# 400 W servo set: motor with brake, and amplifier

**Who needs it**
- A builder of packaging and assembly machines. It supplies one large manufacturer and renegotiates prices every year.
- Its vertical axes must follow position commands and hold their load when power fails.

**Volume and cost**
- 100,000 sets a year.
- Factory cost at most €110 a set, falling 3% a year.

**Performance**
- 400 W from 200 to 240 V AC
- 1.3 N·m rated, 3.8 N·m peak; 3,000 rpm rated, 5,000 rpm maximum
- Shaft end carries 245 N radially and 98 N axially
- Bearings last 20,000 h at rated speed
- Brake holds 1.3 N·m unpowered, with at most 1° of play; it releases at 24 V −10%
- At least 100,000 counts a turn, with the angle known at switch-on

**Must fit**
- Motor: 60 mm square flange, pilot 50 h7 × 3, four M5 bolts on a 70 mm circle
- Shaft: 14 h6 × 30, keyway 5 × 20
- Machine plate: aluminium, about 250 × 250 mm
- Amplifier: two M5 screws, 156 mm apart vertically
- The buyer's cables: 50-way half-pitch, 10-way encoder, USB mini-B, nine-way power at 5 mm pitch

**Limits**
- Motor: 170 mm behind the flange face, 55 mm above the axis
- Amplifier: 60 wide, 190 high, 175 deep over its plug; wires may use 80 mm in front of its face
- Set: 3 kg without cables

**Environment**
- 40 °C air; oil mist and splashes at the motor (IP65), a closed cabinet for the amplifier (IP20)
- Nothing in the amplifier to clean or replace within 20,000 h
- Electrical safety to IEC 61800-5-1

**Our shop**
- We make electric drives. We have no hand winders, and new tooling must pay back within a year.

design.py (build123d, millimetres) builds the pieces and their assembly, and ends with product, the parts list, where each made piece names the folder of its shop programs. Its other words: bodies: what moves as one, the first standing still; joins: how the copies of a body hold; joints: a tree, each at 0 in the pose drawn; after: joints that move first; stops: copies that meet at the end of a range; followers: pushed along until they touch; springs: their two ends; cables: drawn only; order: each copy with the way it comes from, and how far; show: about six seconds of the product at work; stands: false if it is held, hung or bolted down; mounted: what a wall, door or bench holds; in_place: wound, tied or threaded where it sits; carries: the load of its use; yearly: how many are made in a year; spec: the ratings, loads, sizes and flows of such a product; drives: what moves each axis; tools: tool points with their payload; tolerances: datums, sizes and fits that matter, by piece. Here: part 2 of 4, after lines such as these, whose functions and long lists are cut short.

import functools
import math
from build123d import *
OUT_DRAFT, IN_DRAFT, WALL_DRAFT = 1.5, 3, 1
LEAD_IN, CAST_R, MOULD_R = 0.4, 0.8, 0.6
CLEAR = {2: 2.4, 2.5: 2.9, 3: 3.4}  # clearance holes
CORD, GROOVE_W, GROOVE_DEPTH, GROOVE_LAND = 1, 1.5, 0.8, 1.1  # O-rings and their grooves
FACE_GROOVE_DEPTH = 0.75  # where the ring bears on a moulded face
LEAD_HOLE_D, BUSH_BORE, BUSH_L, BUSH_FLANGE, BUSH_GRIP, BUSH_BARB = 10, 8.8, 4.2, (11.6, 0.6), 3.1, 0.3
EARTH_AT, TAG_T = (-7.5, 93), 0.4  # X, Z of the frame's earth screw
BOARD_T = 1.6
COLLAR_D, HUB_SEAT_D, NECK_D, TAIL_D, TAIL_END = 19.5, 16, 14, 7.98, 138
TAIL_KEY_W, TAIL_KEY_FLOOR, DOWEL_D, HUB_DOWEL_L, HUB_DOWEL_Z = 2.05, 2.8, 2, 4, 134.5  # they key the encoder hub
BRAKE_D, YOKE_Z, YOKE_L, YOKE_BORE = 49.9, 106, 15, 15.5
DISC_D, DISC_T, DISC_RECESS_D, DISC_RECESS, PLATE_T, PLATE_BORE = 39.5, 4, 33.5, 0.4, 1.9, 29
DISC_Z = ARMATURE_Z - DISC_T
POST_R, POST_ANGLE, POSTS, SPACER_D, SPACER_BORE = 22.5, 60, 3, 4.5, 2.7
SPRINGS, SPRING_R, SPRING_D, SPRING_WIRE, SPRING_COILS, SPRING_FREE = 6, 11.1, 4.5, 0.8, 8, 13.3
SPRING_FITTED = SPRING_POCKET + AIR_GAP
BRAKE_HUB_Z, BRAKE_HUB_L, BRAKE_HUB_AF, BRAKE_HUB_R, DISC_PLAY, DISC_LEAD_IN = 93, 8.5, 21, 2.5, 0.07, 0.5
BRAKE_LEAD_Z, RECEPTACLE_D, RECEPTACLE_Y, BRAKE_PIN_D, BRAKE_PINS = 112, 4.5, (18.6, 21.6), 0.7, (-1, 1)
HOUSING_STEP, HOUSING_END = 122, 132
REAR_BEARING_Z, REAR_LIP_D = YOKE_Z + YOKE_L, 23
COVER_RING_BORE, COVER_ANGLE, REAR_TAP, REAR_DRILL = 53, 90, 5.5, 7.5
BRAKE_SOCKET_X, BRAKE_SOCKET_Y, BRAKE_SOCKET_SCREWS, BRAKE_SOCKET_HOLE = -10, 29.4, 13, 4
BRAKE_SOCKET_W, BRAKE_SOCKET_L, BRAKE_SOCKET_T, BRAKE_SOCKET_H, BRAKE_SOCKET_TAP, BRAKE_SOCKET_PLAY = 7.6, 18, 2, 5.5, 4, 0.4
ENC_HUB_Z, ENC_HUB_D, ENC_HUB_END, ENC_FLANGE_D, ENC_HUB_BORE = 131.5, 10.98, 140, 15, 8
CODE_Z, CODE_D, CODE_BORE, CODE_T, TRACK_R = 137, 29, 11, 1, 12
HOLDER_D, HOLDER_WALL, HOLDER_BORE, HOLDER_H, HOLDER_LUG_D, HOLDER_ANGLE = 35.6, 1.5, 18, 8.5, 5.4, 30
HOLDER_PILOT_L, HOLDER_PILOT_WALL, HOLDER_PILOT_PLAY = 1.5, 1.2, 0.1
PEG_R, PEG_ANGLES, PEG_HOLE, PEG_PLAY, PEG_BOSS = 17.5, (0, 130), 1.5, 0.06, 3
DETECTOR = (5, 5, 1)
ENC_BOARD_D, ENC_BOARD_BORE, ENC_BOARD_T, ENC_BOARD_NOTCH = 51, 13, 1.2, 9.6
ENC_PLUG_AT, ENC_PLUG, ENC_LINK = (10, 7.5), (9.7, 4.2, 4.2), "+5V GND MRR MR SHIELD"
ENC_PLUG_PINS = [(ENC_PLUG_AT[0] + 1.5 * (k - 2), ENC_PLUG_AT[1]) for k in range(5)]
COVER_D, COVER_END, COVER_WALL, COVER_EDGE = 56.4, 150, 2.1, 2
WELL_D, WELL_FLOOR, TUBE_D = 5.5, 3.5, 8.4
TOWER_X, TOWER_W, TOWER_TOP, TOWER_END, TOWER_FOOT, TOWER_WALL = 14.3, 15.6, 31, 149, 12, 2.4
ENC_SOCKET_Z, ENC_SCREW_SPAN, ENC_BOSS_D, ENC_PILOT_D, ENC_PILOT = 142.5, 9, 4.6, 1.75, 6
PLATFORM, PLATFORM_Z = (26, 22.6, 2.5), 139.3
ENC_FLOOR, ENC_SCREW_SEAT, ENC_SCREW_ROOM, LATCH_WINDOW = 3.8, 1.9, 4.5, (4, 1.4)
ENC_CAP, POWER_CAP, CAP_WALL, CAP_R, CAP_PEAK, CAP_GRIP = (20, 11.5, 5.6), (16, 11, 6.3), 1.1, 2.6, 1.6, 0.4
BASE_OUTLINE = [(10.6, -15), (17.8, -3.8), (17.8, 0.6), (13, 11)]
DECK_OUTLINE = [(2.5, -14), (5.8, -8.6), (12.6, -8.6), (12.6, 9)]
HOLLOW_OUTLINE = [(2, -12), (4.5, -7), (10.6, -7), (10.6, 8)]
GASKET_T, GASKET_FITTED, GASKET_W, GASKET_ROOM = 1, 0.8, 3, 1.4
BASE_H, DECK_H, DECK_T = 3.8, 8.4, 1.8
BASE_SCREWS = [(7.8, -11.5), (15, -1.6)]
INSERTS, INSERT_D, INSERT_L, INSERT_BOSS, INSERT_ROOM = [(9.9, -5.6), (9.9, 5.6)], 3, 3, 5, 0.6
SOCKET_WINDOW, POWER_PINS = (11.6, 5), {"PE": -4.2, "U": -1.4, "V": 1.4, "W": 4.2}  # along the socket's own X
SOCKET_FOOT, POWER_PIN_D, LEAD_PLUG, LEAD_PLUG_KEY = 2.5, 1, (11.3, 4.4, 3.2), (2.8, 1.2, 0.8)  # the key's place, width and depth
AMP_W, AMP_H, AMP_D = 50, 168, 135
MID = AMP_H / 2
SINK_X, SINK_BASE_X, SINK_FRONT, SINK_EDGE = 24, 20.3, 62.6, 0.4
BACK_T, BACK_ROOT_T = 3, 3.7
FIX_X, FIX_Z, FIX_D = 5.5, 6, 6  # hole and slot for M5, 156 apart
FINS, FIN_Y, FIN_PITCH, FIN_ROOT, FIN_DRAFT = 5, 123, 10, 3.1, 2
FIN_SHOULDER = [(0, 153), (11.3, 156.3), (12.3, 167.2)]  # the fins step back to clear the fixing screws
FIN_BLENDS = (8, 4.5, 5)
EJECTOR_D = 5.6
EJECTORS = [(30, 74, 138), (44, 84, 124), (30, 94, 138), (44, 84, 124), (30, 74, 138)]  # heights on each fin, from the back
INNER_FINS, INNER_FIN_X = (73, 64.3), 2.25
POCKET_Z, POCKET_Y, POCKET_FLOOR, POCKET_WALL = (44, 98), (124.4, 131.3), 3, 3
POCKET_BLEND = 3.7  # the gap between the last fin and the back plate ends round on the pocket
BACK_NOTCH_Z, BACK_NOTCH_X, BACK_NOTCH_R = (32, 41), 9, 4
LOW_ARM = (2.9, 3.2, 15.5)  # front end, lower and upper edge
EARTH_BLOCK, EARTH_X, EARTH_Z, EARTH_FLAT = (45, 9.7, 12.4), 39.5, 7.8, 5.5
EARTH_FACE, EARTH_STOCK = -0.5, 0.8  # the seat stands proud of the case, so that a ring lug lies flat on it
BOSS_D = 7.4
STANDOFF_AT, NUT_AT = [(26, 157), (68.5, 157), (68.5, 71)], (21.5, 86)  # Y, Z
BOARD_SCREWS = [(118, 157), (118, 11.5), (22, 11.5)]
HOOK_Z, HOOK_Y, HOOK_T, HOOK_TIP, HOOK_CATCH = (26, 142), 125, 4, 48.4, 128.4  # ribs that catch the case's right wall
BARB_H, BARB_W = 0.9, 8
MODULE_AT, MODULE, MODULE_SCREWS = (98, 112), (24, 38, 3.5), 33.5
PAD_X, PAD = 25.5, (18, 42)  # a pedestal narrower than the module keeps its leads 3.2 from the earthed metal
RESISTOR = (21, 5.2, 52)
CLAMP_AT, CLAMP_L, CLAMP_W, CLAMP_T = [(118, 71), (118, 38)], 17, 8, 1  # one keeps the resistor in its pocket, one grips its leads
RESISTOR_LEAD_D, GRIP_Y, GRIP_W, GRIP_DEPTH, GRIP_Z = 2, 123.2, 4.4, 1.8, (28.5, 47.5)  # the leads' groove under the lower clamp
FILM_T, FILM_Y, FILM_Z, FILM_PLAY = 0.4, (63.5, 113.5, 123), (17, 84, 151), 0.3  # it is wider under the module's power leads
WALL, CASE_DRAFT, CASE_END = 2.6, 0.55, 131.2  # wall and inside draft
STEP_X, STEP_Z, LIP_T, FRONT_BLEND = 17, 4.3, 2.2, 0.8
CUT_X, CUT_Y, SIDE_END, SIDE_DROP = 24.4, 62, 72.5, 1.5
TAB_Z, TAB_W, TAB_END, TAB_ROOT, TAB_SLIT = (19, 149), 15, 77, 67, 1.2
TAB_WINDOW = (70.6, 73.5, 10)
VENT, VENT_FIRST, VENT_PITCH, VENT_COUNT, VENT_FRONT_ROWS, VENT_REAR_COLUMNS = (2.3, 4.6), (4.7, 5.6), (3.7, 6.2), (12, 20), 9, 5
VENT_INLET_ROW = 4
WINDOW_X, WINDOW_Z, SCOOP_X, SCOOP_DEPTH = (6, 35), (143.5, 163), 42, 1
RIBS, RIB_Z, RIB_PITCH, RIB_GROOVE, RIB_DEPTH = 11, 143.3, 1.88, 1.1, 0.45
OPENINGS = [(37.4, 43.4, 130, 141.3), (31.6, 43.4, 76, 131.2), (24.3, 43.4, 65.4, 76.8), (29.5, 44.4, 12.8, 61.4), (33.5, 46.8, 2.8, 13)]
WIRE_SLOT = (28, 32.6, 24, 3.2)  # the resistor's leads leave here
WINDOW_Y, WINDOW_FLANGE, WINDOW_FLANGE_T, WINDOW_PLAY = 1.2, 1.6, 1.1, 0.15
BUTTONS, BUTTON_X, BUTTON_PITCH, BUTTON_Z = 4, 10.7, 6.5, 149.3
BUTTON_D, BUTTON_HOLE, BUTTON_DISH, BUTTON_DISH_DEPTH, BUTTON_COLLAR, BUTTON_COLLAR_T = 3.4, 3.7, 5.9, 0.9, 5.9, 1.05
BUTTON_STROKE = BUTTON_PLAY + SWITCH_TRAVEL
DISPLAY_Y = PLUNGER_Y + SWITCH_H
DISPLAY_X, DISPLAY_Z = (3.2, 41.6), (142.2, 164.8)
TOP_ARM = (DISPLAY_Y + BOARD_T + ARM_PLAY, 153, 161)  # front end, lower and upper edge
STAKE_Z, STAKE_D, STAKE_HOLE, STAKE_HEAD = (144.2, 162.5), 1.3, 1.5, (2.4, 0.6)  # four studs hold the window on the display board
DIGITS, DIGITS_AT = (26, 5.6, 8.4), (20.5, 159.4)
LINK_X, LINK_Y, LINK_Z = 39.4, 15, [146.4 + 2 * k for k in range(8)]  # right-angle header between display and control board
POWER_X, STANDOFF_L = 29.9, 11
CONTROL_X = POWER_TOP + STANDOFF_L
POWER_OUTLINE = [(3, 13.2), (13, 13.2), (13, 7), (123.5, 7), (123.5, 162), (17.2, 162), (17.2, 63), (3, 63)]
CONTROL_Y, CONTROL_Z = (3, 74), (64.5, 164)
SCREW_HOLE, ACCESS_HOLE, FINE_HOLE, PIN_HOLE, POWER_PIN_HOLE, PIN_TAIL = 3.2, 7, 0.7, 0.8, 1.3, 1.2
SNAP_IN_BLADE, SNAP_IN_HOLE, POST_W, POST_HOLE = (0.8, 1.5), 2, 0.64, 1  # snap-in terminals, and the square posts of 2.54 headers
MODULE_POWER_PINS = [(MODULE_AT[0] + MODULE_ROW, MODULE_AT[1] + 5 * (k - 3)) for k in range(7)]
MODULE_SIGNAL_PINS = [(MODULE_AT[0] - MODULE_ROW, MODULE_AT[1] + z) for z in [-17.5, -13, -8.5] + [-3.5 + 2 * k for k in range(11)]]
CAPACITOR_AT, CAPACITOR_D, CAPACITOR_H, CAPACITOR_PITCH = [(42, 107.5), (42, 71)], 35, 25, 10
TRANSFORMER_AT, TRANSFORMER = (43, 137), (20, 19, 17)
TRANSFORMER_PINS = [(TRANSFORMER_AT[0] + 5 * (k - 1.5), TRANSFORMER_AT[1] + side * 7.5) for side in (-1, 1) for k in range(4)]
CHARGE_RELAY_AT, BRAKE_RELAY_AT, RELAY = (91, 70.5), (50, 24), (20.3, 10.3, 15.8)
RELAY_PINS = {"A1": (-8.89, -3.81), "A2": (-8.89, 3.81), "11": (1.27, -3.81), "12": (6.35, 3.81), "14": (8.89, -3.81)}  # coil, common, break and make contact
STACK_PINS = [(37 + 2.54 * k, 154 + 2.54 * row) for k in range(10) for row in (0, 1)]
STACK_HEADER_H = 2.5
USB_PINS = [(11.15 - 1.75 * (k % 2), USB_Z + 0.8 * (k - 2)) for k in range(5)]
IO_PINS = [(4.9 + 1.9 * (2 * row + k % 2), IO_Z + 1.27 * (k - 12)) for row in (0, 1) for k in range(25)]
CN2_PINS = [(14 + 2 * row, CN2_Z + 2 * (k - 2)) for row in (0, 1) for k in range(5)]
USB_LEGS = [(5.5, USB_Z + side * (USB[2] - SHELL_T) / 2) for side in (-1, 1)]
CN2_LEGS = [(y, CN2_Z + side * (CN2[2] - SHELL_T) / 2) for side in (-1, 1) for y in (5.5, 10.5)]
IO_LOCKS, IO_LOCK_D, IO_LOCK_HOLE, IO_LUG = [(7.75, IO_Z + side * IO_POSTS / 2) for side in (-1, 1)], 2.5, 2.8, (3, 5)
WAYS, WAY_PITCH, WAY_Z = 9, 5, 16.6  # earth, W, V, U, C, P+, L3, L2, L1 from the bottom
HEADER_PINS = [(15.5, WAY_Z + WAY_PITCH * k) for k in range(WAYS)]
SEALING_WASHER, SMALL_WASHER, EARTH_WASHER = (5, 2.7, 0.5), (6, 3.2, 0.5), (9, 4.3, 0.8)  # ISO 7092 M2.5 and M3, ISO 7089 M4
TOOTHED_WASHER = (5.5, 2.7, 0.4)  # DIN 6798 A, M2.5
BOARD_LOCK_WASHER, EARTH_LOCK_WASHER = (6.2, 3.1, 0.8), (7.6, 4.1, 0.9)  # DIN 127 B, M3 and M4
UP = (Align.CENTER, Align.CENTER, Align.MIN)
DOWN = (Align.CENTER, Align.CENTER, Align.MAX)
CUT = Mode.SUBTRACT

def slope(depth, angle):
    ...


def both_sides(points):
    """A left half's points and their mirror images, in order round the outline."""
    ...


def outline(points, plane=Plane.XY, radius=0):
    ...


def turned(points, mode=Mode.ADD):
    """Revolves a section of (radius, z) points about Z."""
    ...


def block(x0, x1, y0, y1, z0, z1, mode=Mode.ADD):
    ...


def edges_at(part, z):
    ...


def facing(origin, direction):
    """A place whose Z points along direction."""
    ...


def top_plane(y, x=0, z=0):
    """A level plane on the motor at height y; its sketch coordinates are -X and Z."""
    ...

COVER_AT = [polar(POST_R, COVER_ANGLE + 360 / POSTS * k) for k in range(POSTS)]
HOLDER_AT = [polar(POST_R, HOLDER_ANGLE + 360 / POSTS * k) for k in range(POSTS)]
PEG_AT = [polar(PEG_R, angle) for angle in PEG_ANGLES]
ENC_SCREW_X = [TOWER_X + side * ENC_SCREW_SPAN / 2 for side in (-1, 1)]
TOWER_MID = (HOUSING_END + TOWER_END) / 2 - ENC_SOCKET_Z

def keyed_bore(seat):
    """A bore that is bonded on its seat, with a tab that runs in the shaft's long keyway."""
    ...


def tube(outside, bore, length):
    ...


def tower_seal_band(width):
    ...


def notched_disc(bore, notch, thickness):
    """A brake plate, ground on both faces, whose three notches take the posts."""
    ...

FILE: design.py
def make_brake_plate():
    return notched_disc(PLATE_BORE, CLEAR[2.5], PLATE_T)


def disc_hole(z, grow):
    with BuildSketch(Plane.XY.offset(z)) as hole:
        RectangleRounded(BRAKE_HUB_AF + DISC_PLAY + 2 * grow, BRAKE_HUB_AF + DISC_PLAY + 2 * grow, BRAKE_HUB_R + grow)
    return hole.sketch


def make_friction_disc():
    """It is recessed on both sides, so that only its rim rubs."""
    rim, recess = DISC_D / 2, DISC_RECESS_D / 2
    with BuildPart() as disc:
        turned([(0, DISC_RECESS), (recess - DISC_RECESS, DISC_RECESS), (recess, 0), (rim, 0), (rim - slope(DISC_T, WALL_DRAFT), DISC_T), (recess, DISC_T),
                (recess - DISC_RECESS, DISC_T - DISC_RECESS), (0, DISC_T - DISC_RECESS)])
        extrude(disc_hole(0, 0), DISC_T, mode=CUT)
        extrude(disc_hole(DISC_RECESS, DISC_LEAD_IN), DISC_LEAD_IN, taper=45, mode=CUT)
    return disc.part


def make_brake_hub():
    with BuildPart() as hub:
        with BuildSketch():
            RectangleRounded(BRAKE_HUB_AF, BRAKE_HUB_AF, BRAKE_HUB_R)
        extrude(amount=BRAKE_HUB_L - LEAD_IN)
        with BuildSketch(Plane.XY.offset(BRAKE_HUB_L - LEAD_IN)):  # its nose finds the disc's hole
            RectangleRounded(BRAKE_HUB_AF - LEAD_IN, BRAKE_HUB_AF - LEAD_IN, BRAKE_HUB_R - LEAD_IN / 2)
        extrude(amount=LEAD_IN, taper=45)
        extrude(keyed_bore(HUB_SEAT_D), BRAKE_HUB_L, mode=CUT)
    return hub.part


def make_brake_spacer():
    return tube(SPACER_D, SPACER_BORE, YOKE_Z - DISC_Z)


def make_brake_spring():
    return tube(SPRING_D, SPRING_D - 2 * SPRING_WIRE, SPRING_FITTED)


# ---------------------------------------------------------------- encoder
def encoder_hub_outside():
    r, rim = ENC_HUB_D / 2, ENC_FLANGE_D / 2
    return [(r - LEAD_IN, ENC_HUB_END), (r, ENC_HUB_END - LEAD_IN), (r, CODE_Z), (rim, CODE_Z), (rim, ENC_HUB_Z + LEAD_IN), (rim - LEAD_IN, ENC_HUB_Z)]


def encoder_hub_inside():
    r = ENC_HUB_BORE / 2
    return [(r + LEAD_IN, ENC_HUB_Z), (r, ENC_HUB_Z + LEAD_IN), (r, TAIL_END), (CLEAR[3] / 2, TAIL_END), (CLEAR[3] / 2, ENC_HUB_END)]


def make_encoder_hub():
    with BuildPart() as hub:
        turned(encoder_hub_outside() + encoder_hub_inside())
        with Locations(facing((0, 0, HUB_DOWEL_Z), (0, 1, 0))):
            Cylinder(DOWEL_D / 2, ENC_FLANGE_D, align=UP, mode=CUT)
    return hub.part


def make_code_disc():
    return tube(CODE_D, CODE_BORE, CODE_T)


def make_encoder_holder():
    """A dust ring round the disc, with three posts for the board and two pegs that place it."""
    r, lean = HOLDER_D / 2, slope(HOLDER_H, WALL_DRAFT)
    with BuildPart() as holder:
        turned([(HOLDER_BORE / 2, 0), (r, 0), (r - lean, HOLDER_H), (r - HOLDER_WALL + lean, HOLDER_H), (r - HOLDER_WALL, HOLDER_WALL), (HOLDER_BORE / 2, HOLDER_WALL)])
        fillet(edges_at(holder, HOLDER_WALL).sort_by(SortBy.RADIUS)[-1], MOULD_R)
        pilot = (REAR_LIP_D - HOLDER_PILOT_PLAY) / 2  # it centres the holder in the housing's lip
        turned([(pilot, 0), (pilot, LEAD_IN - HOLDER_PILOT_L), (pilot - LEAD_IN, -HOLDER_PILOT_L), (pilot - HOLDER_PILOT_WALL, -HOLDER_PILOT_L), (pilot - HOLDER_PILOT_WALL, 0)])
        with BuildSketch():
            with PolarLocations((r - HOLDER_WALL / 2 + POST_R) / 2, POSTS, HOLDER_ANGLE):
                Rectangle(POST_R - r + HOLDER_WALL / 2, HOLDER_WALL)
        extrude(amount=HOLDER_H - 1, taper=WALL_DRAFT)
        with Locations(*HOLDER_AT):
            Cone(HOLDER_LUG_D / 2, HOLDER_LUG_D / 2 - lean, HOLDER_H, align=UP)
            Cone(CLEAR[2] / 2 - lean, CLEAR[2] / 2, HOLDER_H, align=UP, mode=CUT)
        with Locations(*PEG_AT):
            Cone(PEG_BOSS / 2 + lean, PEG_BOSS / 2, HOLDER_H, align=UP)
            Cylinder((PEG_HOLE - PEG_PLAY) / 2, HOLDER_H + ENC_BOARD_T + LEAD_IN, align=UP)
        chamfer(edges_at(holder, HOLDER_H + ENC_BOARD_T + LEAD_IN), 0.3)
    return holder.part


def make_detector():
    with BuildPart() as detector:
        Box(*DETECTOR, align=DOWN)
    return detector.part


def make_encoder_plug():
    with BuildPart() as plug:
        Box(*ENC_PLUG, align=UP)
        with Locations((0, ENC_PLUG[1] / 2, ENC_PLUG[2] / 2)):
            Box(ENC_PLUG[0] - 2, 2, ENC_PLUG[2] - 1.6, mode=CUT)
        with Locations(*[(x - ENC_PLUG_AT[0], 0) for x, _ in ENC_PLUG_PINS]):
            Box(0.4, 0.4, ENC_BOARD_T + 0.8, align=DOWN)
    return plug.part


def make_encoder_board():
    with BuildPart() as board:
        with BuildSketch():
            Circle(ENC_BOARD_D / 2)
            Circle(ENC_BOARD_BORE / 2, mode=CUT)
            with PolarLocations(POST_R + ENC_BOARD_NOTCH / 2, POSTS, COVER_ANGLE):
                SlotCenterToCenter(ENC_BOARD_NOTCH, ENC_BOARD_NOTCH, mode=CUT)
            with Locations(*HOLDER_AT):
                Circle(2.2 / 2, mode=CUT)
            with Locations(*PEG_AT):
                Circle(PEG_HOLE / 2, mode=CUT)
            with Locations(*ENC_PLUG_PINS):
                Circle(FINE_HOLE / 2, mode=CUT)
        extrude(amount=ENC_BOARD_T)
    return board.part


@functools.cache
def cover_room():
    """The hollow of the encoder cover, round its three screw tubes."""
    r, depth = COVER_D / 2 - COVER_WALL, COVER_END - COVER_WALL - HOUSING_END
    with BuildPart() as room:
        with Locations((0, 0, HOUSING_END)):
            Cone(r, r - slope(depth, WALL_DRAFT), depth, align=UP)
            with Locations(*COVER_AT):
                Cone(TUBE_D / 2, TUBE_D / 2 + slope(depth, WALL_DRAFT), depth, align=UP, mode=CUT)
        fillet(edges_at(room, HOUSING_END + depth), MOULD_R)
    return room.part


@functools.cache
def tower_shaft():
    """The lead's way down the tower, past the two bosses of the socket's screws."""
    with BuildPart() as shaft:
        with BuildSketch(top_plane(TOWER_TOP, TOWER_X, ENC_SOCKET_Z)):
            with Locations((0, TOWER_MID)):
                Rectangle(TOWER_W - 2 * TOWER_WALL, TOWER_END - HOUSING_END - 2 * TOWER_WALL)
            with GridLocations(ENC_SCREW_SPAN + ENC_BOSS_D, 0, 2, 1):
                SlotCenterToCenter(ENC_BOSS_D, ENC_BOSS_D, mode=CUT)
        extrude(amount=TOWER_FOOT + 3 - TOWER_TOP, taper=WALL_DRAFT)
        with Locations(*[facing((x, TOWER_TOP, ENC_SOCKET_Z), (0, -1, 0)) for x in ENC_SCREW_X]):
            Cone(ENC_PILOT_D / 2 + 0.03, ENC_PILOT_D / 2 - 0.03, ENC_PILOT, align=UP)
    return shaft.part


@functools.cache
def make_encoder_cover():
    length = COVER_END - HOUSING_END
    with BuildPart() as cover:
        with Locations((0, 0, HOUSING_END)):
            Cone(COVER_D / 2, COVER_D / 2 - slope(length, WALL_DRAFT), length, align=UP)
        fillet(cover.edges().filter_by(GeomType.CIRCLE).sort_by(Axis.Z)[-1], COVER_EDGE)
        lean = slope(TOWER_END - HOUSING_END, WALL_DRAFT)
        plan = [(TOWER_W / 2, HOUSING_END), (TOWER_W / 2 - lean, TOWER_END)]
        extrude(outline(both_sides(plan), top_plane(TOWER_FOOT, TOWER_X)), TOWER_TOP - TOWER_FOOT, dir=(0, 1, 0))
        add(cover_room(), mode=CUT)
        add(tower_shaft(), mode=CUT)
        with Locations(*[(x, y, HOUSING_END) for x, y in COVER_AT]):
            Cone(CLEAR[2.5] / 2 - 0.1, CLEAR[2.5] / 2, WELL_FLOOR, align=UP, mode=CUT)
            with Locations((0, 0, WELL_FLOOR)):
                Cone(WELL_D / 2, WELL_D / 2 + slope(length - WELL_FLOOR, WALL_DRAFT), length - WELL_FLOOR, align=UP, mode=CUT)
    return cover.part


# ---------------------------------------------------------------- motor sockets; each stands on z = 0, its Y points to the motor's rear
def shroud(cap, z):
    """A socket's wall, on which its dust cap grips."""
    width, depth = (size - 2 * CAP_WALL + CAP_GRIP for size in cap[:2])
    with BuildSketch(Plane.XY.offset(z)) as wall:
        RectangleRounded(width, depth, CAP_R - CAP_WALL)
        RectangleRounded(width - 1.8, depth - 1.8, 0.7, mode=CUT)
    return wall.sketch


def make_encoder_socket():
    width, depth, thick = PLATFORM
    with BuildPart() as socket:
        with BuildSketch():
            with Locations((0, PLATFORM_Z - ENC_SOCKET_Z)):
                RectangleRounded(width, depth, 0.8)
        extrude(amount=thick)
        with BuildSketch(Plane.XY.offset(thick)):  # land for the cable plug's seal
            RectangleRounded(ENC_CAP[0] + 3, ENC_CAP[1] + 4, CAP_R)
        extrude(amount=0.5)
        extrude(shroud(ENC_CAP, thick + 0.5), ENC_CAP[2] - CAP_WALL)
        extrude(Pos(0, TOWER_MID) * tower_seal_band(GROOVE_W), FACE_GROOVE_DEPTH, mode=CUT)
        # its floor takes the screws' heads, so that the plug goes home, and the plug's latches catch in two windows
        with BuildSketch(Plane.XY.offset(thick)):
            RectangleRounded(ENC_CAP[0] - 2 * CAP_WALL - 1, ENC_CAP[1] - 2 * CAP_WALL - 1, 1)
        extrude(amount=ENC_FLOOR - thick)
        with GridLocations(ENC_SCREW_SPAN, 0, 2, 1):
            Cylinder(CLEAR[2] / 2, ENC_SCREW_SEAT, align=UP, mode=CUT)
            with Locations((0, 0, ENC_SCREW_SEAT)):
                Cylinder(ENC_SCREW_ROOM / 2, ENC_FLOOR, align=UP, mode=CUT)
        with Locations((0, 0, ENC_FLOOR + 0.8)):
            Box(ENC_CAP[0], *LATCH_WINDOW, align=UP, mode=CUT)
        with Locations((0, 0, -1.5)):
            with GridLocations(1.3, 2, 3, 3):
                Box(0.5, 0.5, ENC_FLOOR + 4.7, align=UP)
    return socket.part


@functools.cache
def base_hollow():
    """The room under the deck, round the bosses of the four inserts."""
    with BuildPart() as hollow:
        extrude(outline(both_sides(HOLLOW_OUTLINE), radius=1), DECK_H - DECK_T, dir=(0, 0, 1), taper=WALL_DRAFT)
        fillet(edges_at(hollow, DECK_H - DECK_T), MOULD_R)
        with Locations(*[(x, y, DECK_H) for x, y in both_sides(INSERTS)]):
            Cylinder(INSERT_BOSS / 2, INSERT_L + 1.6, align=DOWN, mode=CUT)
    return hollow.part


def round_hollow(margin):
    with BuildSketch() as area:
        add(outline(both_sides(HOLLOW_OUTLINE), radius=1))
        offset(amount=margin)
    return area.sketch


@functools.cache
def make_socket_base():
    with BuildPart() as base:
        extrude(outline(both_sides(BASE_OUTLINE), radius=2), BASE_H, dir=(0, 0, 1), taper=WALL_DRAFT)
        extrude(outline(both_sides(DECK_OUTLINE), Plane.XY.offset(BASE_H), 1.2), DECK_H - BASE_H, dir=(0, 0, 1), taper=WALL_DRAFT)
        add(base_hollow(), mode=CUT)
        with BuildSketch():  # they land on the frame and set the gasket's squeeze
            add(outline(both_sides(BASE_OUTLINE), radius=2))
            add(round_hollow(GASKET_W + GASKET_ROOM), mode=CUT)
        extrude(amount=GASKET_FITTED, dir=(0, 0, -1))
        with Locations(*[(x, y, -GASKET_FITTED) for x, y in both_sides(BASE_SCREWS)]):
            Cone(CLEAR[2] / 2 - 0.1, CLEAR[2] / 2, BASE_H + GASKET_FITTED, align=UP, mode=CUT)
        with Locations((0, 0, DECK_H)):
            Box(*SOCKET_WINDOW, DECK_T, align=DOWN, mode=CUT)
            with Locations(*both_sides(INSERTS)):
                Cylinder(INSERT_D / 2, INSERT_L + INSERT_ROOM, align=DOWN, mode=CUT)
    return base.part


def make_base_gasket():
    with BuildPart() as gasket:
        with BuildSketch():
            add(round_hollow(GASKET_W))
            add(outline(both_sides(HOLLOW_OUTLINE), radius=1), mode=CUT)
        extrude(amount=GASKET_T)
    return gasket.part


def make_power_socket():
    with BuildPart() as socket:
        with BuildSketch():
            RectangleRounded(POWER_CAP[0] - 1, POWER_CAP[1] - 1, CAP_R - 0.5)
        extrude(amount=1.3)
        extrude(shroud(POWER_CAP, 1.3), POWER_CAP[2] - CAP_WALL)
        Box(SOCKET_WINDOW[0] - 0.3, SOCKET_WINDOW[1] - 0.3, SOCKET_FOOT, align=DOWN)
        with Locations(*[(x, 0, -SOCKET_FOOT - LEAD_PLUG[2] + 0.6) for x in POWER_PINS.values()]):
            Cylinder(POWER_PIN_D / 2, 10, align=UP)
        with Locations((LEAD_PLUG_KEY[0], LEAD_PLUG[1] / 2, -SOCKET_FOOT)):
            Box(*LEAD_PLUG_KEY[1:], LEAD_PLUG[2], align=(Align.CENTER, Align.MAX, Align.MAX))
    return socket.part


def make_power_lead_plug():
    """The leads' crimped ends pass the bush and click into it; it grips the power socket's pins, one way round only."""
    with BuildPart() as plug:
        Box(*LEAD_PLUG, align=DOWN)
        with Locations(*[(x, 0) for x in POWER_PINS.values()]):
            Cylinder(POWER_PIN_D / 2 - 0.02, LEAD_PLUG[2] - 0.4, align=DOWN, mode=CUT)
        with Locations((LEAD_PLUG_KEY[0], LEAD_PLUG[1] / 2)):
            Box(LEAD_PLUG_KEY[1] + 0.2, LEAD_PLUG_KEY[2] + 0.1, LEAD_PLUG[2], align=(Align.CENTER, Align.MAX, Align.MAX), mode=CUT)
    return plug.part


def make_brake_socket():
    with BuildPart() as socket:
        with BuildSketch():
            SlotOverall(BRAKE_SOCKET_L, BRAKE_SOCKET_W, rotation=90)
            with GridLocations(0, BRAKE_SOCKET_SCREWS, 1, 2):
                Circle(CLEAR[2] / 2, mode=CUT)
        extrude(amount=BRAKE_SOCKET_T)
        with BuildSketch(Plane.XY.offset(BRAKE_SOCKET_T)):
            RectangleRounded(BRAKE_SOCKET_W - 1, BRAKE_SOCKET_W, 1)
            Rectangle(BRAKE_SOCKET_W - 2.6, BRAKE_SOCKET_W - 1.6, mode=CUT)
        extrude(amount=BRAKE_SOCKET_H - BRAKE_SOCKET_T)
        with BuildSketch():  # groove of its O-ring
            Circle(BRAKE_SOCKET_HOLE / 2 - 0.1 + GROOVE_W)
            Circle(BRAKE_SOCKET_HOLE / 2 - 0.1, mode=CUT)
        extrude(amount=FACE_GROOVE_DEPTH, mode=CUT)
        nose = BRAKE_SOCKET_Y - RECEPTACLE_Y[1] - 0.2  # its nose carries the pins down to the yoke's receptacle
        Cylinder(BRAKE_SOCKET_HOLE / 2 - 0.1, nose, align=DOWN)
        chamfer(edges_at(socket, -nose), LEAD_IN)
        with Locations(*[(0, y, -nose - 2.5) for y in BRAKE_PINS]):
            Cylinder(BRAKE_PIN_D / 2, nose + BRAKE_SOCKET_H + 1.5, align=UP)
    return socket.part


def cap_room(size):
    width, depth, height = size
    with BuildPart() as room:
        with BuildSketch():
            RectangleRounded(width - 2 * CAP_WALL, depth - 2 * CAP_WALL, CAP_R - CAP_WALL)
        extrude(amount=height - CAP_WALL, taper=0.6)
    return room.part


def dust_cap(size):
    """A soft cap whose crown rises to a dimpled tip."""
    width, depth, height = size
    with BuildPart() as cap:
        with BuildSketch():
            RectangleRounded(width, depth, CAP_R)
        extrude(amount=height, taper=2 * WALL_DRAFT)
        fillet(cap.faces().sort_by(Axis.Z)[-1].edges(), CAP_WALL + 0.3)
        with BuildSketch(Plane.XY.offset(height)):
            Ellipse(min(width / 2 - 1.9, 6.2), depth / 2 - 1.9)
        with BuildSketch(Plane.XY.offset(height + CAP_PEAK)):
            Circle(1.9)
        loft()
        with Locations((0, 0, height + CAP_PEAK)):
            Cone(0.7, 1.2, CAP_PEAK, align=DOWN, mode=CUT)
        add(cap_room(size), mode=CUT)
    return cap.part


def make_power_cap():
    return dust_cap(POWER_CAP)


def make_encoder_cap():
    return dust_cap(ENC_CAP)


def make_lead_bush():
    """Its six barbed legs spring out under the frame's wall."""
    r, bore, rim, thick = LEAD_HOLE_D / 2 - 0.05, BUSH_BORE / 2, BUSH_FLANGE[0] / 2, BUSH_FLANGE[1]
    with BuildPart() as bush:
        turned([(bore, thick), (rim, thick), (rim, 0), (r, 0), (r, -BUSH_GRIP), (LEAD_HOLE_D / 2 + BUSH_BARB, -BUSH_GRIP), (r - 0.2, -BUSH_L), (bore, -BUSH_L)])
        with PolarLocations(r, 6, 30):
            Box(2, 0.8, BUSH_L, align=DOWN, mode=CUT)
    return bush.part


def make_earth_tag():
    with BuildPart() as tag:
        with BuildSketch():
            Circle(2.5)
            with Locations((0, -3.5)):
                SlotOverall(5, 2, rotation=90)
            Circle(SPACER_BORE / 2, mode=CUT)
        extrude(amount=TAG_T)
    return tag.part


# ---------------------------------------------------------------- fasteners
PAN_HEAD = {2: (4, 1.6), 2.2: (4.2, 1.8), 2.5: (5, 2.1), 3: (5.6, 2.4), 4: (8, 3.1)}  # ISO 7045
CAP_HEAD = {2.5: (4.5, 2), 3: (5.5, 2.5)}  # ISO 4762: head and key


@functools.cache
def pan_screw(d, length):
    across, high = PAN_HEAD[d]
    tip = 0.12 * d
    with BuildPart() as screw:
        turned([(0, -length), (d / 2 - tip, -length), (d / 2, tip - length), (d / 2, 0), (across / 2, 0), (across / 2, 0.45 * high), (0.43 * across, 0.78 * high), (0.29 * across, high), (0, high)])
        with BuildSketch(Plane.XY.offset(high)):
            Rectangle(0.52 * across, 0.13 * across)
            Rectangle(0.13 * across, 0.52 * across)
        extrude(amount=-0.6 * high, mode=CUT)
    return screw.part


def cap_screw(d, length):
    across, key = CAP_HEAD[d]
    tip = 0.12 * d
    with BuildPart() as screw:
        turned([(0, -length), (d / 2 - tip, -length), (d / 2, tip - length), (d / 2, 0), (across / 2, 0), (across / 2, 0.9 * d), (across / 2 - 0.1 * d, d), (0, d)])
        with BuildSketch(Plane.XY.offset(d)):
            RegularPolygon(key / 2, 6, major_radius=False)
        extrude(amount=-0.53 * d, mode=CUT)
    return screw.part


def make_housing_screw():
    return cap_screw(3, 40)


def make_yoke_screw():
    return cap_screw(2.5, 8)


def make_insert():
    with BuildPart() as insert:
        Cylinder(INSERT_D / 2, INSERT_L, align=DOWN)
        Cylinder(2 / 2, INSERT_L, align=DOWN, mode=CUT)
    return insert.part


def make_standoff():
    with BuildPart() as standoff:
        with BuildSketch():
            RegularPolygon(5.5 / 2, 6, major_radius=False)
        extrude(amount=STANDOFF_L)
        Cylinder(3 / 2, 6, align=DOWN)
        with Locations((0, 0, STANDOFF_L)):
            Cylinder(3 / 2, 6, align=DOWN, mode=CUT)
    return standoff.part


def make_nut():
    with BuildPart() as nut:  # ISO 4032 M3
        with BuildSketch():
            RegularPolygon(5.5 / 2, 6, major_radius=False)
            Circle(3 / 2, mode=CUT)
        extrude(amount=2.4)
    return nut.part


def make_hub_dowel():
    with BuildPart() as pin:  # ISO 2338
        Cylinder(DOWEL_D / 2, HUB_DOWEL_L, align=UP)
        chamfer(pin.edges().filter_by(GeomType.CIRCLE), DOWEL_D / 10)
    return pin.part


def make_sealing_washer():
    return tube(*SEALING_WASHER)


def make_small_washer():
    return tube(*SMALL_WASHER)


def make_earth_washer():
    return tube(*EARTH_WASHER)


def make_toothed_washer():
    outside, _, thick = TOOTHED_WASHER
    with BuildPart() as washer:
        add(tube(*TOOTHED_WASHER))
        with PolarLocations(outside / 2, 9):
            Box(outside / 4, 0.3, thick, align=UP, mode=CUT)
    return washer.part


def lock_washer(outside, bore, thick):
    """A split ring, pressed flat."""
    with BuildPart() as washer:
        add(tube(outside, bore, thick))
        with Locations(Location((outside / 2, 0, thick / 2), (30, 0, 0))):
            Box(outside, 0.25, 4 * thick, mode=CUT)
    return washer.part


def make_board_lock_washer():
    return lock_washer(*BOARD_LOCK_WASHER)


def make_earth_lock_washer():
    return lock_washer(*EARTH_LOCK_WASHER)


# ---------------------------------------------------------------- amplifier chassis
FIN_AT = [FIN_Y - FIN_PITCH * k for k in range(FINS)]
MODULE_SCREW_AT = [(MODULE_AT[0], MODULE_AT[1] + side * MODULE_SCREWS / 2) for side in (-1, 1)]
BOSS_AT = STANDOFF_AT + BOARD_SCREWS
BUTTON_AT = [(BUTTON_X + BUTTON_PITCH * k, BUTTON_Z) for k in range(BUTTONS)]
STAKE_X = (WINDOW_X[0] - WINDOW_FLANGE / 2, WINDOW_X[1] + WINDOW_FLANGE / 2)
STAKE_AT = [(x, z) for x in STAKE_X for z in STAKE_Z]
WAY_AT = [WAY_Z + WAY_PITCH * k for k in range(WAYS)]
POCKET_MID = (sum(POCKET_Y) / 2, sum(POCKET_Z) / 2)


def side_plane(x):
    """A plane along the boards; its sketch coordinates are Y and Z."""
    return Plane.YZ.offset(x)


def front_plane(y):
    """A plane along the front; its sketch coordinates are X and Z, and it faces the front."""
    return Plane.XZ.offset(-y)


def span(u0, u1, v0, v1, mode=Mode.ADD):
    """A rectangle from edge to edge in the sketch at hand."""
    with Locations((u0, v0)):
        Rectangle(u1 - u0, v1 - v0, align=Align.MIN, mode=mode)


def fin_profile():
    """A fin seen from the front: it steps back at the top and the bottom."""
    top = AMP_H - SINK_EDGE - 0.15
    upper = FIN_SHOULDER + [(SINK_BASE_X, top)]
    with BuildSketch(front_plane(AMP_D)) as profile:
        with BuildLine():
            Polyline(*upper, *[(x, AMP_H - z) for x, z in reversed(upper)], close=True)
        make_face()
        for (x, z), radius in zip(FIN_SHOULDER, FIN_BLENDS):
            fillet([v for v in profile.vertices() if abs(v.X - x) < 0.01 and abs(abs(v.Y - MID) - (z - MID)) < 0.01], radius)
    return profile.sketch


@functools.cache
def sink_fins():
    tip = FIN_ROOT / 2 - slope(SINK_BASE_X, FIN_DRAFT)
    with BuildPart() as fins:
        with BuildSketch() as comb:
            span(SINK_BASE_X, SINK_X, SINK_FRONT, AMP_D)
            with Locations(*[(0, y) for y in FIN_AT]):
                Polygon((0, tip), (0, -tip), (SINK_BASE_X, -FIN_ROOT / 2), (SINK_BASE_X, FIN_ROOT / 2), align=None)
            fillet([v for v in comb.vertices() if abs(v.X - SINK_BASE_X) < 0.01 and SINK_FRONT < v.Y < AMP_D], CAST_R)
        extrude(amount=AMP_H)
        extrude(fin_profile(), AMP_D, dir=(0, -1, 0), mode=Mode.INTERSECT)
        with Locations(*[facing((SINK_BASE_X, y, z), (-1, 0, 0)) for y, heights in zip(FIN_AT, EJECTORS) for z in heights]):  # where the ejector pins push
            Cone(EJECTOR_D / 2, EJECTOR_D / 2 - slope(SINK_BASE_X, FIN_DRAFT), SINK_BASE_X, align=UP)
    return fins.part

@functools.cache
def sink_casting():
    """The heat sink as the die leaves it, with machining stock on the earth terminal's seat. The die parts at the base's inner face."""
    back, root = AMP_D - BACK_T, AMP_D - BACK_ROOT_T
    with BuildPart() as sink:
        # back plate with its fixing hole and slot
        extrude(outline([(0, AMP_D), (0, back), (SINK_X, root), (AMP_W, back), (AMP_W, AMP_D)]), AMP_H, dir=(0, 0, 1))
        edge = [(0, SINK_EDGE), (SINK_X, 0), (AMP_W, SINK_EDGE)]
        extrude(outline(edge + [(x, AMP_H - z) for x, z in reversed(edge)], front_plane(AMP_D)), AMP_D, dir=(0, -1, 0), mode=Mode.INTERSECT)
        with BuildSketch(front_plane(AMP_D)):
            with Locations((FIX_X, AMP_H - FIX_Z)):
                Circle(FIX_D / 2 + 0.15)
            with Locations((FIX_X, FIX_Z - FIX_D / 2)):
                SlotCenterToCenter(FIX_D, FIX_D + 0.3, rotation=90)
        extrude(amount=BACK_ROOT_T, taper=IN_DRAFT, mode=CUT)
        # base, with two arms that reach forward to carry the boards and the earth screw
        top, low = AMP_H - SINK_EDGE, 0
        extrude(outline([(SINK_FRONT, low), (back + 1, low), (back + 1, top), (SINK_FRONT, top), (SINK_FRONT, TOP_ARM[2]), (TOP_ARM[0], TOP_ARM[2]), TOP_ARM[:2], (SINK_FRONT, TOP_ARM[1]),
                         (SINK_FRONT, LOW_ARM[2]), (LOW_ARM[0], LOW_ARM[2]), LOW_ARM[:2], (SINK_FRONT, LOW_ARM[1])], side_plane(SINK_X)), SINK_X - SINK_BASE_X, dir=(-1, 0, 0), taper=FIN_DRAFT)
        add(sink_fins())
        # two full fins behind the case's side: one shuts the front bay, one carries the barbs
        with BuildSketch(side_plane(SINK_BASE_X)):
            for y in INNER_FINS:
                span(y - FIN_ROOT / 2, y + FIN_ROOT / 2, STEP_Z, top - 0.2)
            for z in TAB_Z:
                span(TAB_WINDOW[0] - 0.4, INNER_FINS[0] + FIN_ROOT / 2, z - BARB_W / 2 - 0.7, z + BARB_W / 2 + 0.7)
        extrude(amount=INNER_FIN_X - SINK_BASE_X, taper=FIN_DRAFT)
        for z in TAB_Z:
            catch = TAB_WINDOW[1] - 0.1
            barb = [(INNER_FIN_X, TAB_WINDOW[0] + 0.3), (INNER_FIN_X, catch), (INNER_FIN_X - BARB_H, catch), (INNER_FIN_X - BARB_H, catch - 0.7)]
            extrude(outline(barb, Plane.XY.offset(z - BARB_W / 2)), BARB_W, dir=(0, 0, 1))
        # pocket of the regenerative resistor, between the last fin and the back plate
        with BuildSketch(side_plane(SINK_BASE_X)):
            shoulder = POCKET_Z[1] + POCKET_WALL + POCKET_BLEND
            span(FIN_Y - 0.9, back + 1.8, POCKET_Z[0] - POCKET_WALL, shoulder - 0.5)
            with Locations((POCKET_MID[0], shoulder)):
                Circle(POCKET_BLEND, mode=CUT)
        extrude(amount=0.3 - SINK_BASE_X, taper=FIN_DRAFT)
        # notch in the back plate below it, with a rounded mouth
        with BuildSketch(front_plane(AMP_D)) as notch:
            span(-1, 0, BACK_NOTCH_Z[0] - 2 * BACK_NOTCH_R, BACK_NOTCH_Z[1] + 2 * BACK_NOTCH_R)
            span(0, BACK_NOTCH_X, *BACK_NOTCH_Z)
            fillet([v for v in notch.vertices() if v.X > -0.01 and BACK_NOTCH_Z[0] - 0.01 < v.Y < BACK_NOTCH_Z[1] + 0.01], BACK_NOTCH_R)
        extrude(amount=AMP_D - FIN_Y - FIN_ROOT / 2, mode=CUT)
        with BuildSketch(side_plane(SINK_X)):
            with Locations(POCKET_MID):
                RectangleRounded(POCKET_Y[1] - POCKET_Y[0], POCKET_Z[1] - POCKET_Z[0], 1.5)
        extrude(amount=POCKET_FLOOR - SINK_X, taper=FIN_DRAFT, mode=CUT)
        (start, end), floor = GRIP_Z, SINK_X - GRIP_DEPTH  # the leads' groove, with a ramp at each end
        ramps = [(SINK_X, start), (SINK_X, end), (floor, end - 2 * GRIP_DEPTH), (floor, start + 2 * GRIP_DEPTH)]
        extrude(outline(ramps, front_plane(GRIP_Y - GRIP_W / 2)), GRIP_W, dir=(0, 1, 0), mode=CUT)
        # bosses of the boards, the module's pad, the earth block and the hooks
        with Locations(*[facing((SINK_X, y, z), (1, 0, 0)) for y, z in BOSS_AT]):
            Cone(BOSS_D / 2, BOSS_D / 2 - slope(POWER_X - SINK_X, IN_DRAFT), POWER_X - SINK_X, align=UP)
        with BuildSketch(side_plane(SINK_X)):
            with Locations(MODULE_AT):
                RectangleRounded(*PAD, 1.5)
        extrude(amount=PAD_X - SINK_X, taper=IN_DRAFT)
        with BuildSketch(side_plane(SINK_X)):
            span(EARTH_FACE - EARTH_STOCK, EARTH_BLOCK[1], LOW_ARM[1], EARTH_BLOCK[2])
        extrude(amount=EARTH_BLOCK[0] - SINK_X, taper=1.1)
        with BuildSketch(side_plane(SINK_X)):
            for z in HOOK_Z:
                span(HOOK_Y, back + 1.5, z - HOOK_T / 2, z + HOOK_T / 2)
        extrude(amount=HOOK_TIP - SINK_X, taper=1.2)
        for z in HOOK_Z:
            barb = [(HOOK_TIP, HOOK_Y + 0.6), (HOOK_TIP + BARB_H, HOOK_CATCH - 0.8), (HOOK_TIP + BARB_H, HOOK_CATCH), (HOOK_TIP, HOOK_CATCH)]
            extrude(outline(barb, Plane.XY.offset(z - HOOK_T / 2 + 0.6)), HOOK_T - 1.2, dir=(0, 0, 1))
    return sink.part


@functools.cache
def make_heat_sink():
    with BuildPart() as sink:
        add(sink_casting())
        with BuildSketch(side_plane(POWER_X)):
            with Locations(*BOSS_AT, *MODULE_SCREW_AT, *CLAMP_AT):
                Circle(3 / 2)
        extrude(amount=SINK_BASE_X - POWER_X, mode=CUT)
        # the earth terminal's nose reaches through the case's front
        block(SINK_X, EARTH_BLOCK[0], EARTH_FACE - EARTH_STOCK, EARTH_FACE, 0, EARTH_BLOCK[2], CUT)
        block(SINK_X, EARTH_X - EARTH_FLAT, EARTH_FACE, LOW_ARM[0], 0, EARTH_BLOCK[2], CUT)
        with Locations(facing((EARTH_X, EARTH_FACE, EARTH_Z), (0, 1, 0))):
            Cylinder(4 / 2, EARTH_BLOCK[1] - EARTH_FACE, align=UP, mode=CUT)
    return sink.part


@functools.cache
def case_room():
    """The inside of the case, which widens toward its open back."""
    low = STEP_X + WALL + 0.4
    points = [(WALL, STEP_Z + WALL), (low, STEP_Z + WALL), (low, WALL), (AMP_W - WALL, WALL), (AMP_W - WALL, AMP_H - WALL), (WALL, AMP_H - WALL)]
    grow = slope(AMP_D - WALL, CASE_DRAFT)
    wide = [(x + (grow if x > AMP_W / 2 else -grow), z + (grow if z > MID else -grow)) for x, z in points]
    with BuildPart() as room:
        loft([outline(points, front_plane(WALL), MOULD_R), outline(wide, front_plane(AMP_D), MOULD_R)], ruled=True)
        fillet(room.faces().sort_by(Axis.Y)[0].edges(), MOULD_R - 0.1)
    return room.part


def vents(first_row, columns):
    """Middles of the vents: all columns over the front bay, the right-hand ones beside the heat sink."""
    return [(VENT_FIRST[0] + VENT_PITCH[0] * i, VENT_FIRST[1] + VENT_PITCH[1] * k) for i in columns for k in range(first_row, VENT_COUNT[1])
            if k < VENT_FRONT_ROWS or i >= VENT_COUNT[0] - VENT_REAR_COLUMNS]


def rib_grooves():
    with BuildSketch(side_plane(0)) as grooves:
        with Locations(*[(0, RIB_Z + RIB_PITCH * k) for k in range(RIBS)]):
            Polygon((-SCOOP_DEPTH, -RIB_GROOVE / 2), (0, -RIB_GROOVE / 2), (RIB_DEPTH, -RIB_GROOVE / 5), (RIB_DEPTH, RIB_GROOVE / 5), (0, RIB_GROOVE / 2), (-SCOOP_DEPTH, RIB_GROOVE / 2), align=None)
    return grooves.sketch


@functools.cache
def make_case():
    with BuildPart() as case:
        extrude(outline([(0, STEP_Z), (STEP_X, STEP_Z), (STEP_X + 0.4, 0), (AMP_W, 0), (AMP_W, AMP_H), (0, AMP_H)], front_plane(0)), CASE_END, dir=(0, 1, 0))
        extrude(outline([(0, 0), (LIP_T, 0), (LIP_T + 0.3, STEP_Z), (0, STEP_Z)], side_plane(0)), STEP_X + 0.4, dir=(1, 0, 0))  # the front runs on down as a lip
        fillet(case.faces().sort_by(Axis.Y)[0].edges().filter_by(lambda edge: edge.center().Z > STEP_Z), FRONT_BLEND)
        add(case_room(), mode=CUT)
        # open at the rear left, round the heat sink; the side runs on to two snap tabs
        block(WALL - 0.55, CUT_X, CUT_Y, CASE_END, 0, AMP_H, CUT)
        with BuildSketch(side_plane(0)):
            span(SIDE_END, CASE_END, 0, AMP_H)
            Polygon((CUT_Y, AMP_H), (SIDE_END, AMP_H - SIDE_DROP), (SIDE_END, AMP_H), align=None)
            for z in TAB_Z:
                span(TAB_ROOT, SIDE_END, z - TAB_W / 2 - TAB_SLIT, z + TAB_W / 2 + TAB_SLIT)
                span(TAB_ROOT, TAB_END, z - TAB_W / 2, z + TAB_W / 2, CUT)
                span(*TAB_WINDOW[:2], z - TAB_WINDOW[2] / 2, z + TAB_WINDOW[2] / 2)
        extrude(amount=WALL, mode=CUT)
        for z in HOOK_Z:
            block(AMP_W - WALL, AMP_W, HOOK_Y, HOOK_CATCH + 0.1, z - HOOK_T / 2, z + HOOK_T / 2, CUT)
        block(*WIRE_SLOT[:2], 0, WIRE_SLOT[2], 0, WIRE_SLOT[3], CUT)
        # front: window, sockets, and a ribbed band that dips toward the window
        with BuildSketch(front_plane(WALL)):
            for opening in OPENINGS + [WINDOW_X + WINDOW_Z]:
                span(*opening)
        extrude(amount=WALL, mode=CUT)
        scoop = [(WINDOW_X[1], 0), (SCOOP_X, 0), (WINDOW_X[1], SCOOP_DEPTH)]
        extrude(outline(scoop, Plane.XY.offset(WINDOW_Z[0] - 0.9)), WINDOW_Z[1] - WINDOW_Z[0] + 0.9, dir=(0, 0, 1), mode=CUT)
        extrude(rib_grooves(), WINDOW_X[0], dir=(1, 0, 0), mode=CUT)
        extrude(Pos(SCOOP_X, 0, 0) * rib_grooves(), AMP_W - SCOOP_X, dir=(1, 0, 0), mode=CUT)
        extrude(Pos(SCOOP_X, 0, 0) * rib_grooves(), math.hypot(SCOOP_X - WINDOW_X[1], SCOOP_DEPTH), dir=Vector(WINDOW_X[1] - SCOOP_X, SCOOP_DEPTH, 0).normalized(), mode=CUT)
        # vent grid in the top
        inlet = [i for i in range(VENT_COUNT[0]) if not STEP_X - VENT[0] < VENT_FIRST[0] + VENT_PITCH[0] * i < STEP_X + WALL + VENT[0]]
        with Locations(*[(x, y, AMP_H) for x, y in vents(0, range(VENT_COUNT[0]))], *[(x, y, STEP_Z) for x, y in vents(VENT_INLET_ROW, inlet)]):
            Box(*VENT, 2 * (STEP_Z + 1), mode=CUT)
    return case.part


@functools.cache
def window_body():
    """It lies in the case's opening; its flange bears behind the front, and two ribs reach back to the display board."""
    (x0, x1), (z0, z1), back = WINDOW_X, WINDOW_Z, WALL + WINDOW_FLANGE_T
    with BuildPart() as window:
        block(x0 + WINDOW_PLAY, x1 - WINDOW_PLAY, WINDOW_Y, WALL, z0 + WINDOW_PLAY, z1 - WINDOW_PLAY)
        chamfer(window.faces().sort_by(Axis.Y)[0].edges(), LEAD_IN)  # it finds the opening as the case slides on
        block(x0 - WINDOW_FLANGE, x1 + WINDOW_FLANGE, WALL, back, z0 - WINDOW_FLANGE, z1 + WINDOW_FLANGE)
        with BuildSketch(front_plane(back)):
            with Locations(*[(x, sum(STAKE_Z) / 2) for x in STAKE_X]):
                Rectangle(WINDOW_FLANGE, STAKE_Z[1] - STAKE_Z[0] + 2)
        extrude(amount=back - DISPLAY_Y, taper=WALL_DRAFT)
        with Locations(*[facing((x, WINDOW_Y, z), (0, 1, 0)) for x, z in BUTTON_AT]):
            Cone(BUTTON_DISH / 2, BUTTON_DISH / 2 - 0.35, BUTTON_DISH_DEPTH, align=UP, mode=CUT)
            Cylinder(BUTTON_HOLE / 2, back - WINDOW_Y, align=UP, mode=CUT)
    return window.part


def make_window():
    """It is heat-staked to the display board, with the buttons captive between the two."""
    with BuildPart() as window:
        add(window_body())
        with Locations(*[facing((x, DISPLAY_Y, z), (0, 1, 0)) for x, z in STAKE_AT]):
            Cylinder(STAKE_D / 2, BOARD_T, align=UP)
            with Locations((0, 0, BOARD_T)):
                Cylinder(STAKE_HEAD[0] / 2, STAKE_HEAD[1], align=UP)
    return window.part


def make_button():
    """Its collar lies on z = 0 against the window's back; the stem points to +z. At the end of its stroke it is flush, and the window takes the finger."""
    with BuildPart() as button:
        Cylinder(BUTTON_D / 2, WALL + WINDOW_FLANGE_T - WINDOW_Y + BUTTON_STROKE, align=UP)
        fillet(button.edges().filter_by(GeomType.CIRCLE).sort_by(Axis.Z)[-1], 0.5)
        Cylinder(BUTTON_COLLAR / 2, BUTTON_COLLAR_T, align=DOWN)
    return button.part


def make_insulating_sheet():
    with BuildPart() as sheet:
        with BuildSketch() as film:
            span(*FILM_Y[:2], FILM_Z[0], FILM_Z[2])
            span(*FILM_Y[1:], *FILM_Z[1:])
            with Locations((STANDOFF_AT[2][0] - 5, STANDOFF_AT[2][1])):
                SlotCenterToCenter(10, BOSS_D + 1, mode=CUT)
            fillet([v for v in film.vertices() if min(abs(v.X - y) for y in FILM_Y) < 0.01], 1.5)
            with Locations(MODULE_AT):
                RectangleRounded(PAD[0] + 2 * FILM_PLAY, PAD[1] + 2 * FILM_PLAY, 1.5, mode=CUT)
        extrude(amount=FILM_T)
    return sheet.part


def make_resistor_clamp():
    with BuildPart() as clamp:
        with BuildSketch():
            with Locations((CLAMP_L / 2 - CLAMP_W / 2, 0)):
                RectangleRounded(CLAMP_L, CLAMP_W, 2)
            Circle(CLEAR[3] / 2, mode=CUT)
        extrude(amount=CLAMP_T)
    return clamp.part


def make_resistor():
    with BuildPart() as resistor:
        Box(*RESISTOR, align=(Align.MAX, Align.CENTER, Align.CENTER))
        chamfer(resistor.edges().filter_by(Axis.Z), 0.4)
    return resistor.part


# ---------------------------------------------------------------- boards, and the parts on them that are pieces of their own
CAPACITOR_PINS = [(y + side * CAPACITOR_PITCH / 2, z) for y, z in CAPACITOR_AT for side in (-1, 1)]
CHARGE_RELAY_PINS = {pin: (CHARGE_RELAY_AT[0] + u, CHARGE_RELAY_AT[1] + v) for pin, (u, v) in RELAY_PINS.items()}  # it stands on the board's right face
BRAKE_RELAY_PINS = {pin: (BRAKE_RELAY_AT[0] - u, BRAKE_RELAY_AT[1] + v) for pin, (u, v) in RELAY_PINS.items()}  # and this one on its left
POWER_HOLES = [(SCREW_HOLE, BOSS_AT + [NUT_AT]), (ACCESS_HOLE, MODULE_SCREW_AT), (SNAP_IN_HOLE, CAPACITOR_PINS), (POST_HOLE, STACK_PINS),
               (POWER_PIN_HOLE, [*HEADER_PINS, *MODULE_POWER_PINS, *CHARGE_RELAY_PINS.values(), *BRAKE_RELAY_PINS.values()]), (PIN_HOLE, MODULE_SIGNAL_PINS + TRANSFORMER_PINS)]
CONTROL_HOLES = [(SCREW_HOLE, STANDOFF_AT + [NUT_AT]), (IO_LOCK_HOLE, IO_LOCKS), (POWER_PIN_HOLE, USB_LEGS + CN2_LEGS), (POST_HOLE, STACK_PINS),
                 (PIN_HOLE, CN2_PINS + [(LINK_Y, z) for z in LINK_Z]), (FINE_HOLE, IO_PINS + USB_PINS)]
DISPLAY_HOLES = [(PIN_HOLE, [(LINK_X, z) for z in LINK_Z]), (STAKE_HOLE, STAKE_AT)]
CONTROL_OUTLINE = [(CONTROL_Y[i], CONTROL_Z[k]) for i, k in ((0, 0), (1, 0), (1, 1), (0, 1))]
DISPLAY_OUTLINE = [(DISPLAY_X[i], DISPLAY_Z[k]) for i, k in ((0, 0), (1, 0), (1, 1), (0, 1))]
BOARD_CORNER = 1


def on_control_board(points):
    """The control board's parts face left, so its own X runs toward the front."""
    return [(-y, z) for y, z in points]


def bare_board(points, holes):
    with BuildPart() as board:
        with BuildSketch():
            add(outline(points, radius=BOARD_CORNER))
            for d, places in holes:
                with Locations(*places):
                    Circle(d / 2, mode=CUT)
        extrude(amount=BOARD_T, dir=(0, 0, 1))
    return board.part


def make_power_board():
    return bare_board(POWER_OUTLINE, POWER_HOLES)


def make_control_board():
    return bare_board(on_control_board(CONTROL_OUTLINE)[::-1], [(d, on_control_board(places)) for d, places in CONTROL_HOLES])


def make_display_board():
    return bare_board(DISPLAY_OUTLINE, DISPLAY_HOLES)


def pins(places, origin, x0, x1, size=0.4, high=None):
    """Leads along X at (Y, Z) places, taken from the part's origin; they are square unless high is given."""
    with Locations(*[((x0 + x1) / 2, y - origin[0], z - origin[1]) for y, z in places]):
        Box(abs(x1 - x0), size, high or size)


THROUGH = BOARD_T + PIN_TAIL


def make_power_module():
    """Its cooling face lies on x = 0."""
    width, length, thick = MODULE
    with BuildPart() as module:
        Box(thick, width, length, align=(Align.MIN, Align.CENTER, Align.CENTER))
        with BuildSketch(side_plane(0)):
            with GridLocations(0, MODULE_SCREWS + 4, 1, 2):
                SlotCenterToCenter(4, SCREW_HOLE, rotation=90)
        extrude(amount=thick, mode=CUT)
        for places, size in ((MODULE_POWER_PINS, 0.8), (MODULE_SIGNAL_PINS, 0.45)):
            pins(places, MODULE_AT, thick / 2, POWER_X - PAD_X + THROUGH, size)
            for y, z in places:
                reach = sorted((math.copysign(width / 2 - 1, y - MODULE_AT[0]), y - MODULE_AT[0]))
                block(thick / 2, thick / 2 + 0.4, *reach, z - MODULE_AT[1] - size / 2, z - MODULE_AT[1] + size / 2)
    return module.part


def make_bus_capacitor():
    with BuildPart() as can:
        with Locations(facing((0, 0, 0), (-1, 0, 0))):
            Cylinder(CAPACITOR_D / 2, CAPACITOR_H, align=UP)
        fillet(can.edges().filter_by(GeomType.CIRCLE), 1)
        pins(CAPACITOR_PINS[:2], CAPACITOR_AT[0], -1, BOARD_T + 2.4, *SNAP_IN_BLADE)
    return can.part


def make_transformer():
    width, length, high = TRANSFORMER
    with BuildPart() as transformer:
        block(-3, 0, -width / 2 + 0.5, width / 2 - 0.5, -length / 2, length / 2)  # bobbin's foot
        block(-high + 4, -high / 2 + 1, -width / 2, width / 2, -length / 2 + 1.5, length / 2 - 1.5)  # ferrite core
        block(-high, -3, -width / 2 + 3, width / 2 - 3, -length / 4, length / 4)  # windings
        pins(TRANSFORMER_PINS, TRANSFORMER_AT, -1, THROUGH, 0.5)
    return transformer.part


def make_relay():
    with BuildPart() as relay:
        Box(*RELAY, align=UP)
        with Locations(*RELAY_PINS.values()):
            Box(0.7, 0.7, THROUGH, align=DOWN)
    return relay.part


STACK_MID = tuple(sum(axis) / len(STACK_PINS) for axis in zip(*STACK_PINS))
STACK_BODY = (len(STACK_PINS) / 2 * 2.54, 2 * 2.54)


def make_stack_header():
    with BuildPart() as header:
        Box(STACK_HEADER_H, *STACK_BODY, align=(Align.MIN, Align.CENTER, Align.CENTER))
        pins(STACK_PINS, STACK_MID, -THROUGH, STACK_HEADER_H + 6, POST_W)
    return header.part


def make_stack_socket():
    high = STANDOFF_L - STACK_HEADER_H
    with BuildPart() as socket:
        Box(high, *STACK_BODY, align=(Align.MAX, Align.CENTER, Align.CENTER))
        with Locations(*[(-high, y - STACK_MID[0], z - STACK_MID[1]) for y, z in STACK_PINS]):
            Box(6.5, 0.8, 0.8, align=(Align.MIN, Align.CENTER, Align.CENTER), mode=CUT)
        pins(STACK_PINS, STACK_MID, -1, THROUGH, POST_W, 0.4)
    return socket.part


def make_display_header():
    """It stands on the display board's back, at y = 0; its pins turn into the control board."""
    reach = LINK_Y - DISPLAY_Y - BOARD_T
    with BuildPart() as header:
        block(-1, 1, 0, 2, -1, LINK_Z[-1] - LINK_Z[0] + 1)
        for z in LINK_Z:
            block(-0.25, 0.25, -THROUGH, reach + 0.25, z - LINK_Z[0] - 0.25, z - LINK_Z[0] + 0.25)
        pins([(reach, z) for z in LINK_Z], (0, LINK_Z[0]), 0, CONTROL_X - LINK_X + THROUGH, 0.5)
    return header.part


def make_digits():
    with BuildPart() as digits:
        Box(*DIGITS, align=(Align.CENTER, Align.MAX, Align.CENTER))
        with BuildSketch(front_plane(-DIGITS[1])):  # the five digits' windows
            with GridLocations(DIGITS[0] / 5.2, 0, 5, 1):
                Rectangle(3.4, 6)
        extrude(amount=-0.2, mode=CUT)
    return digits.part
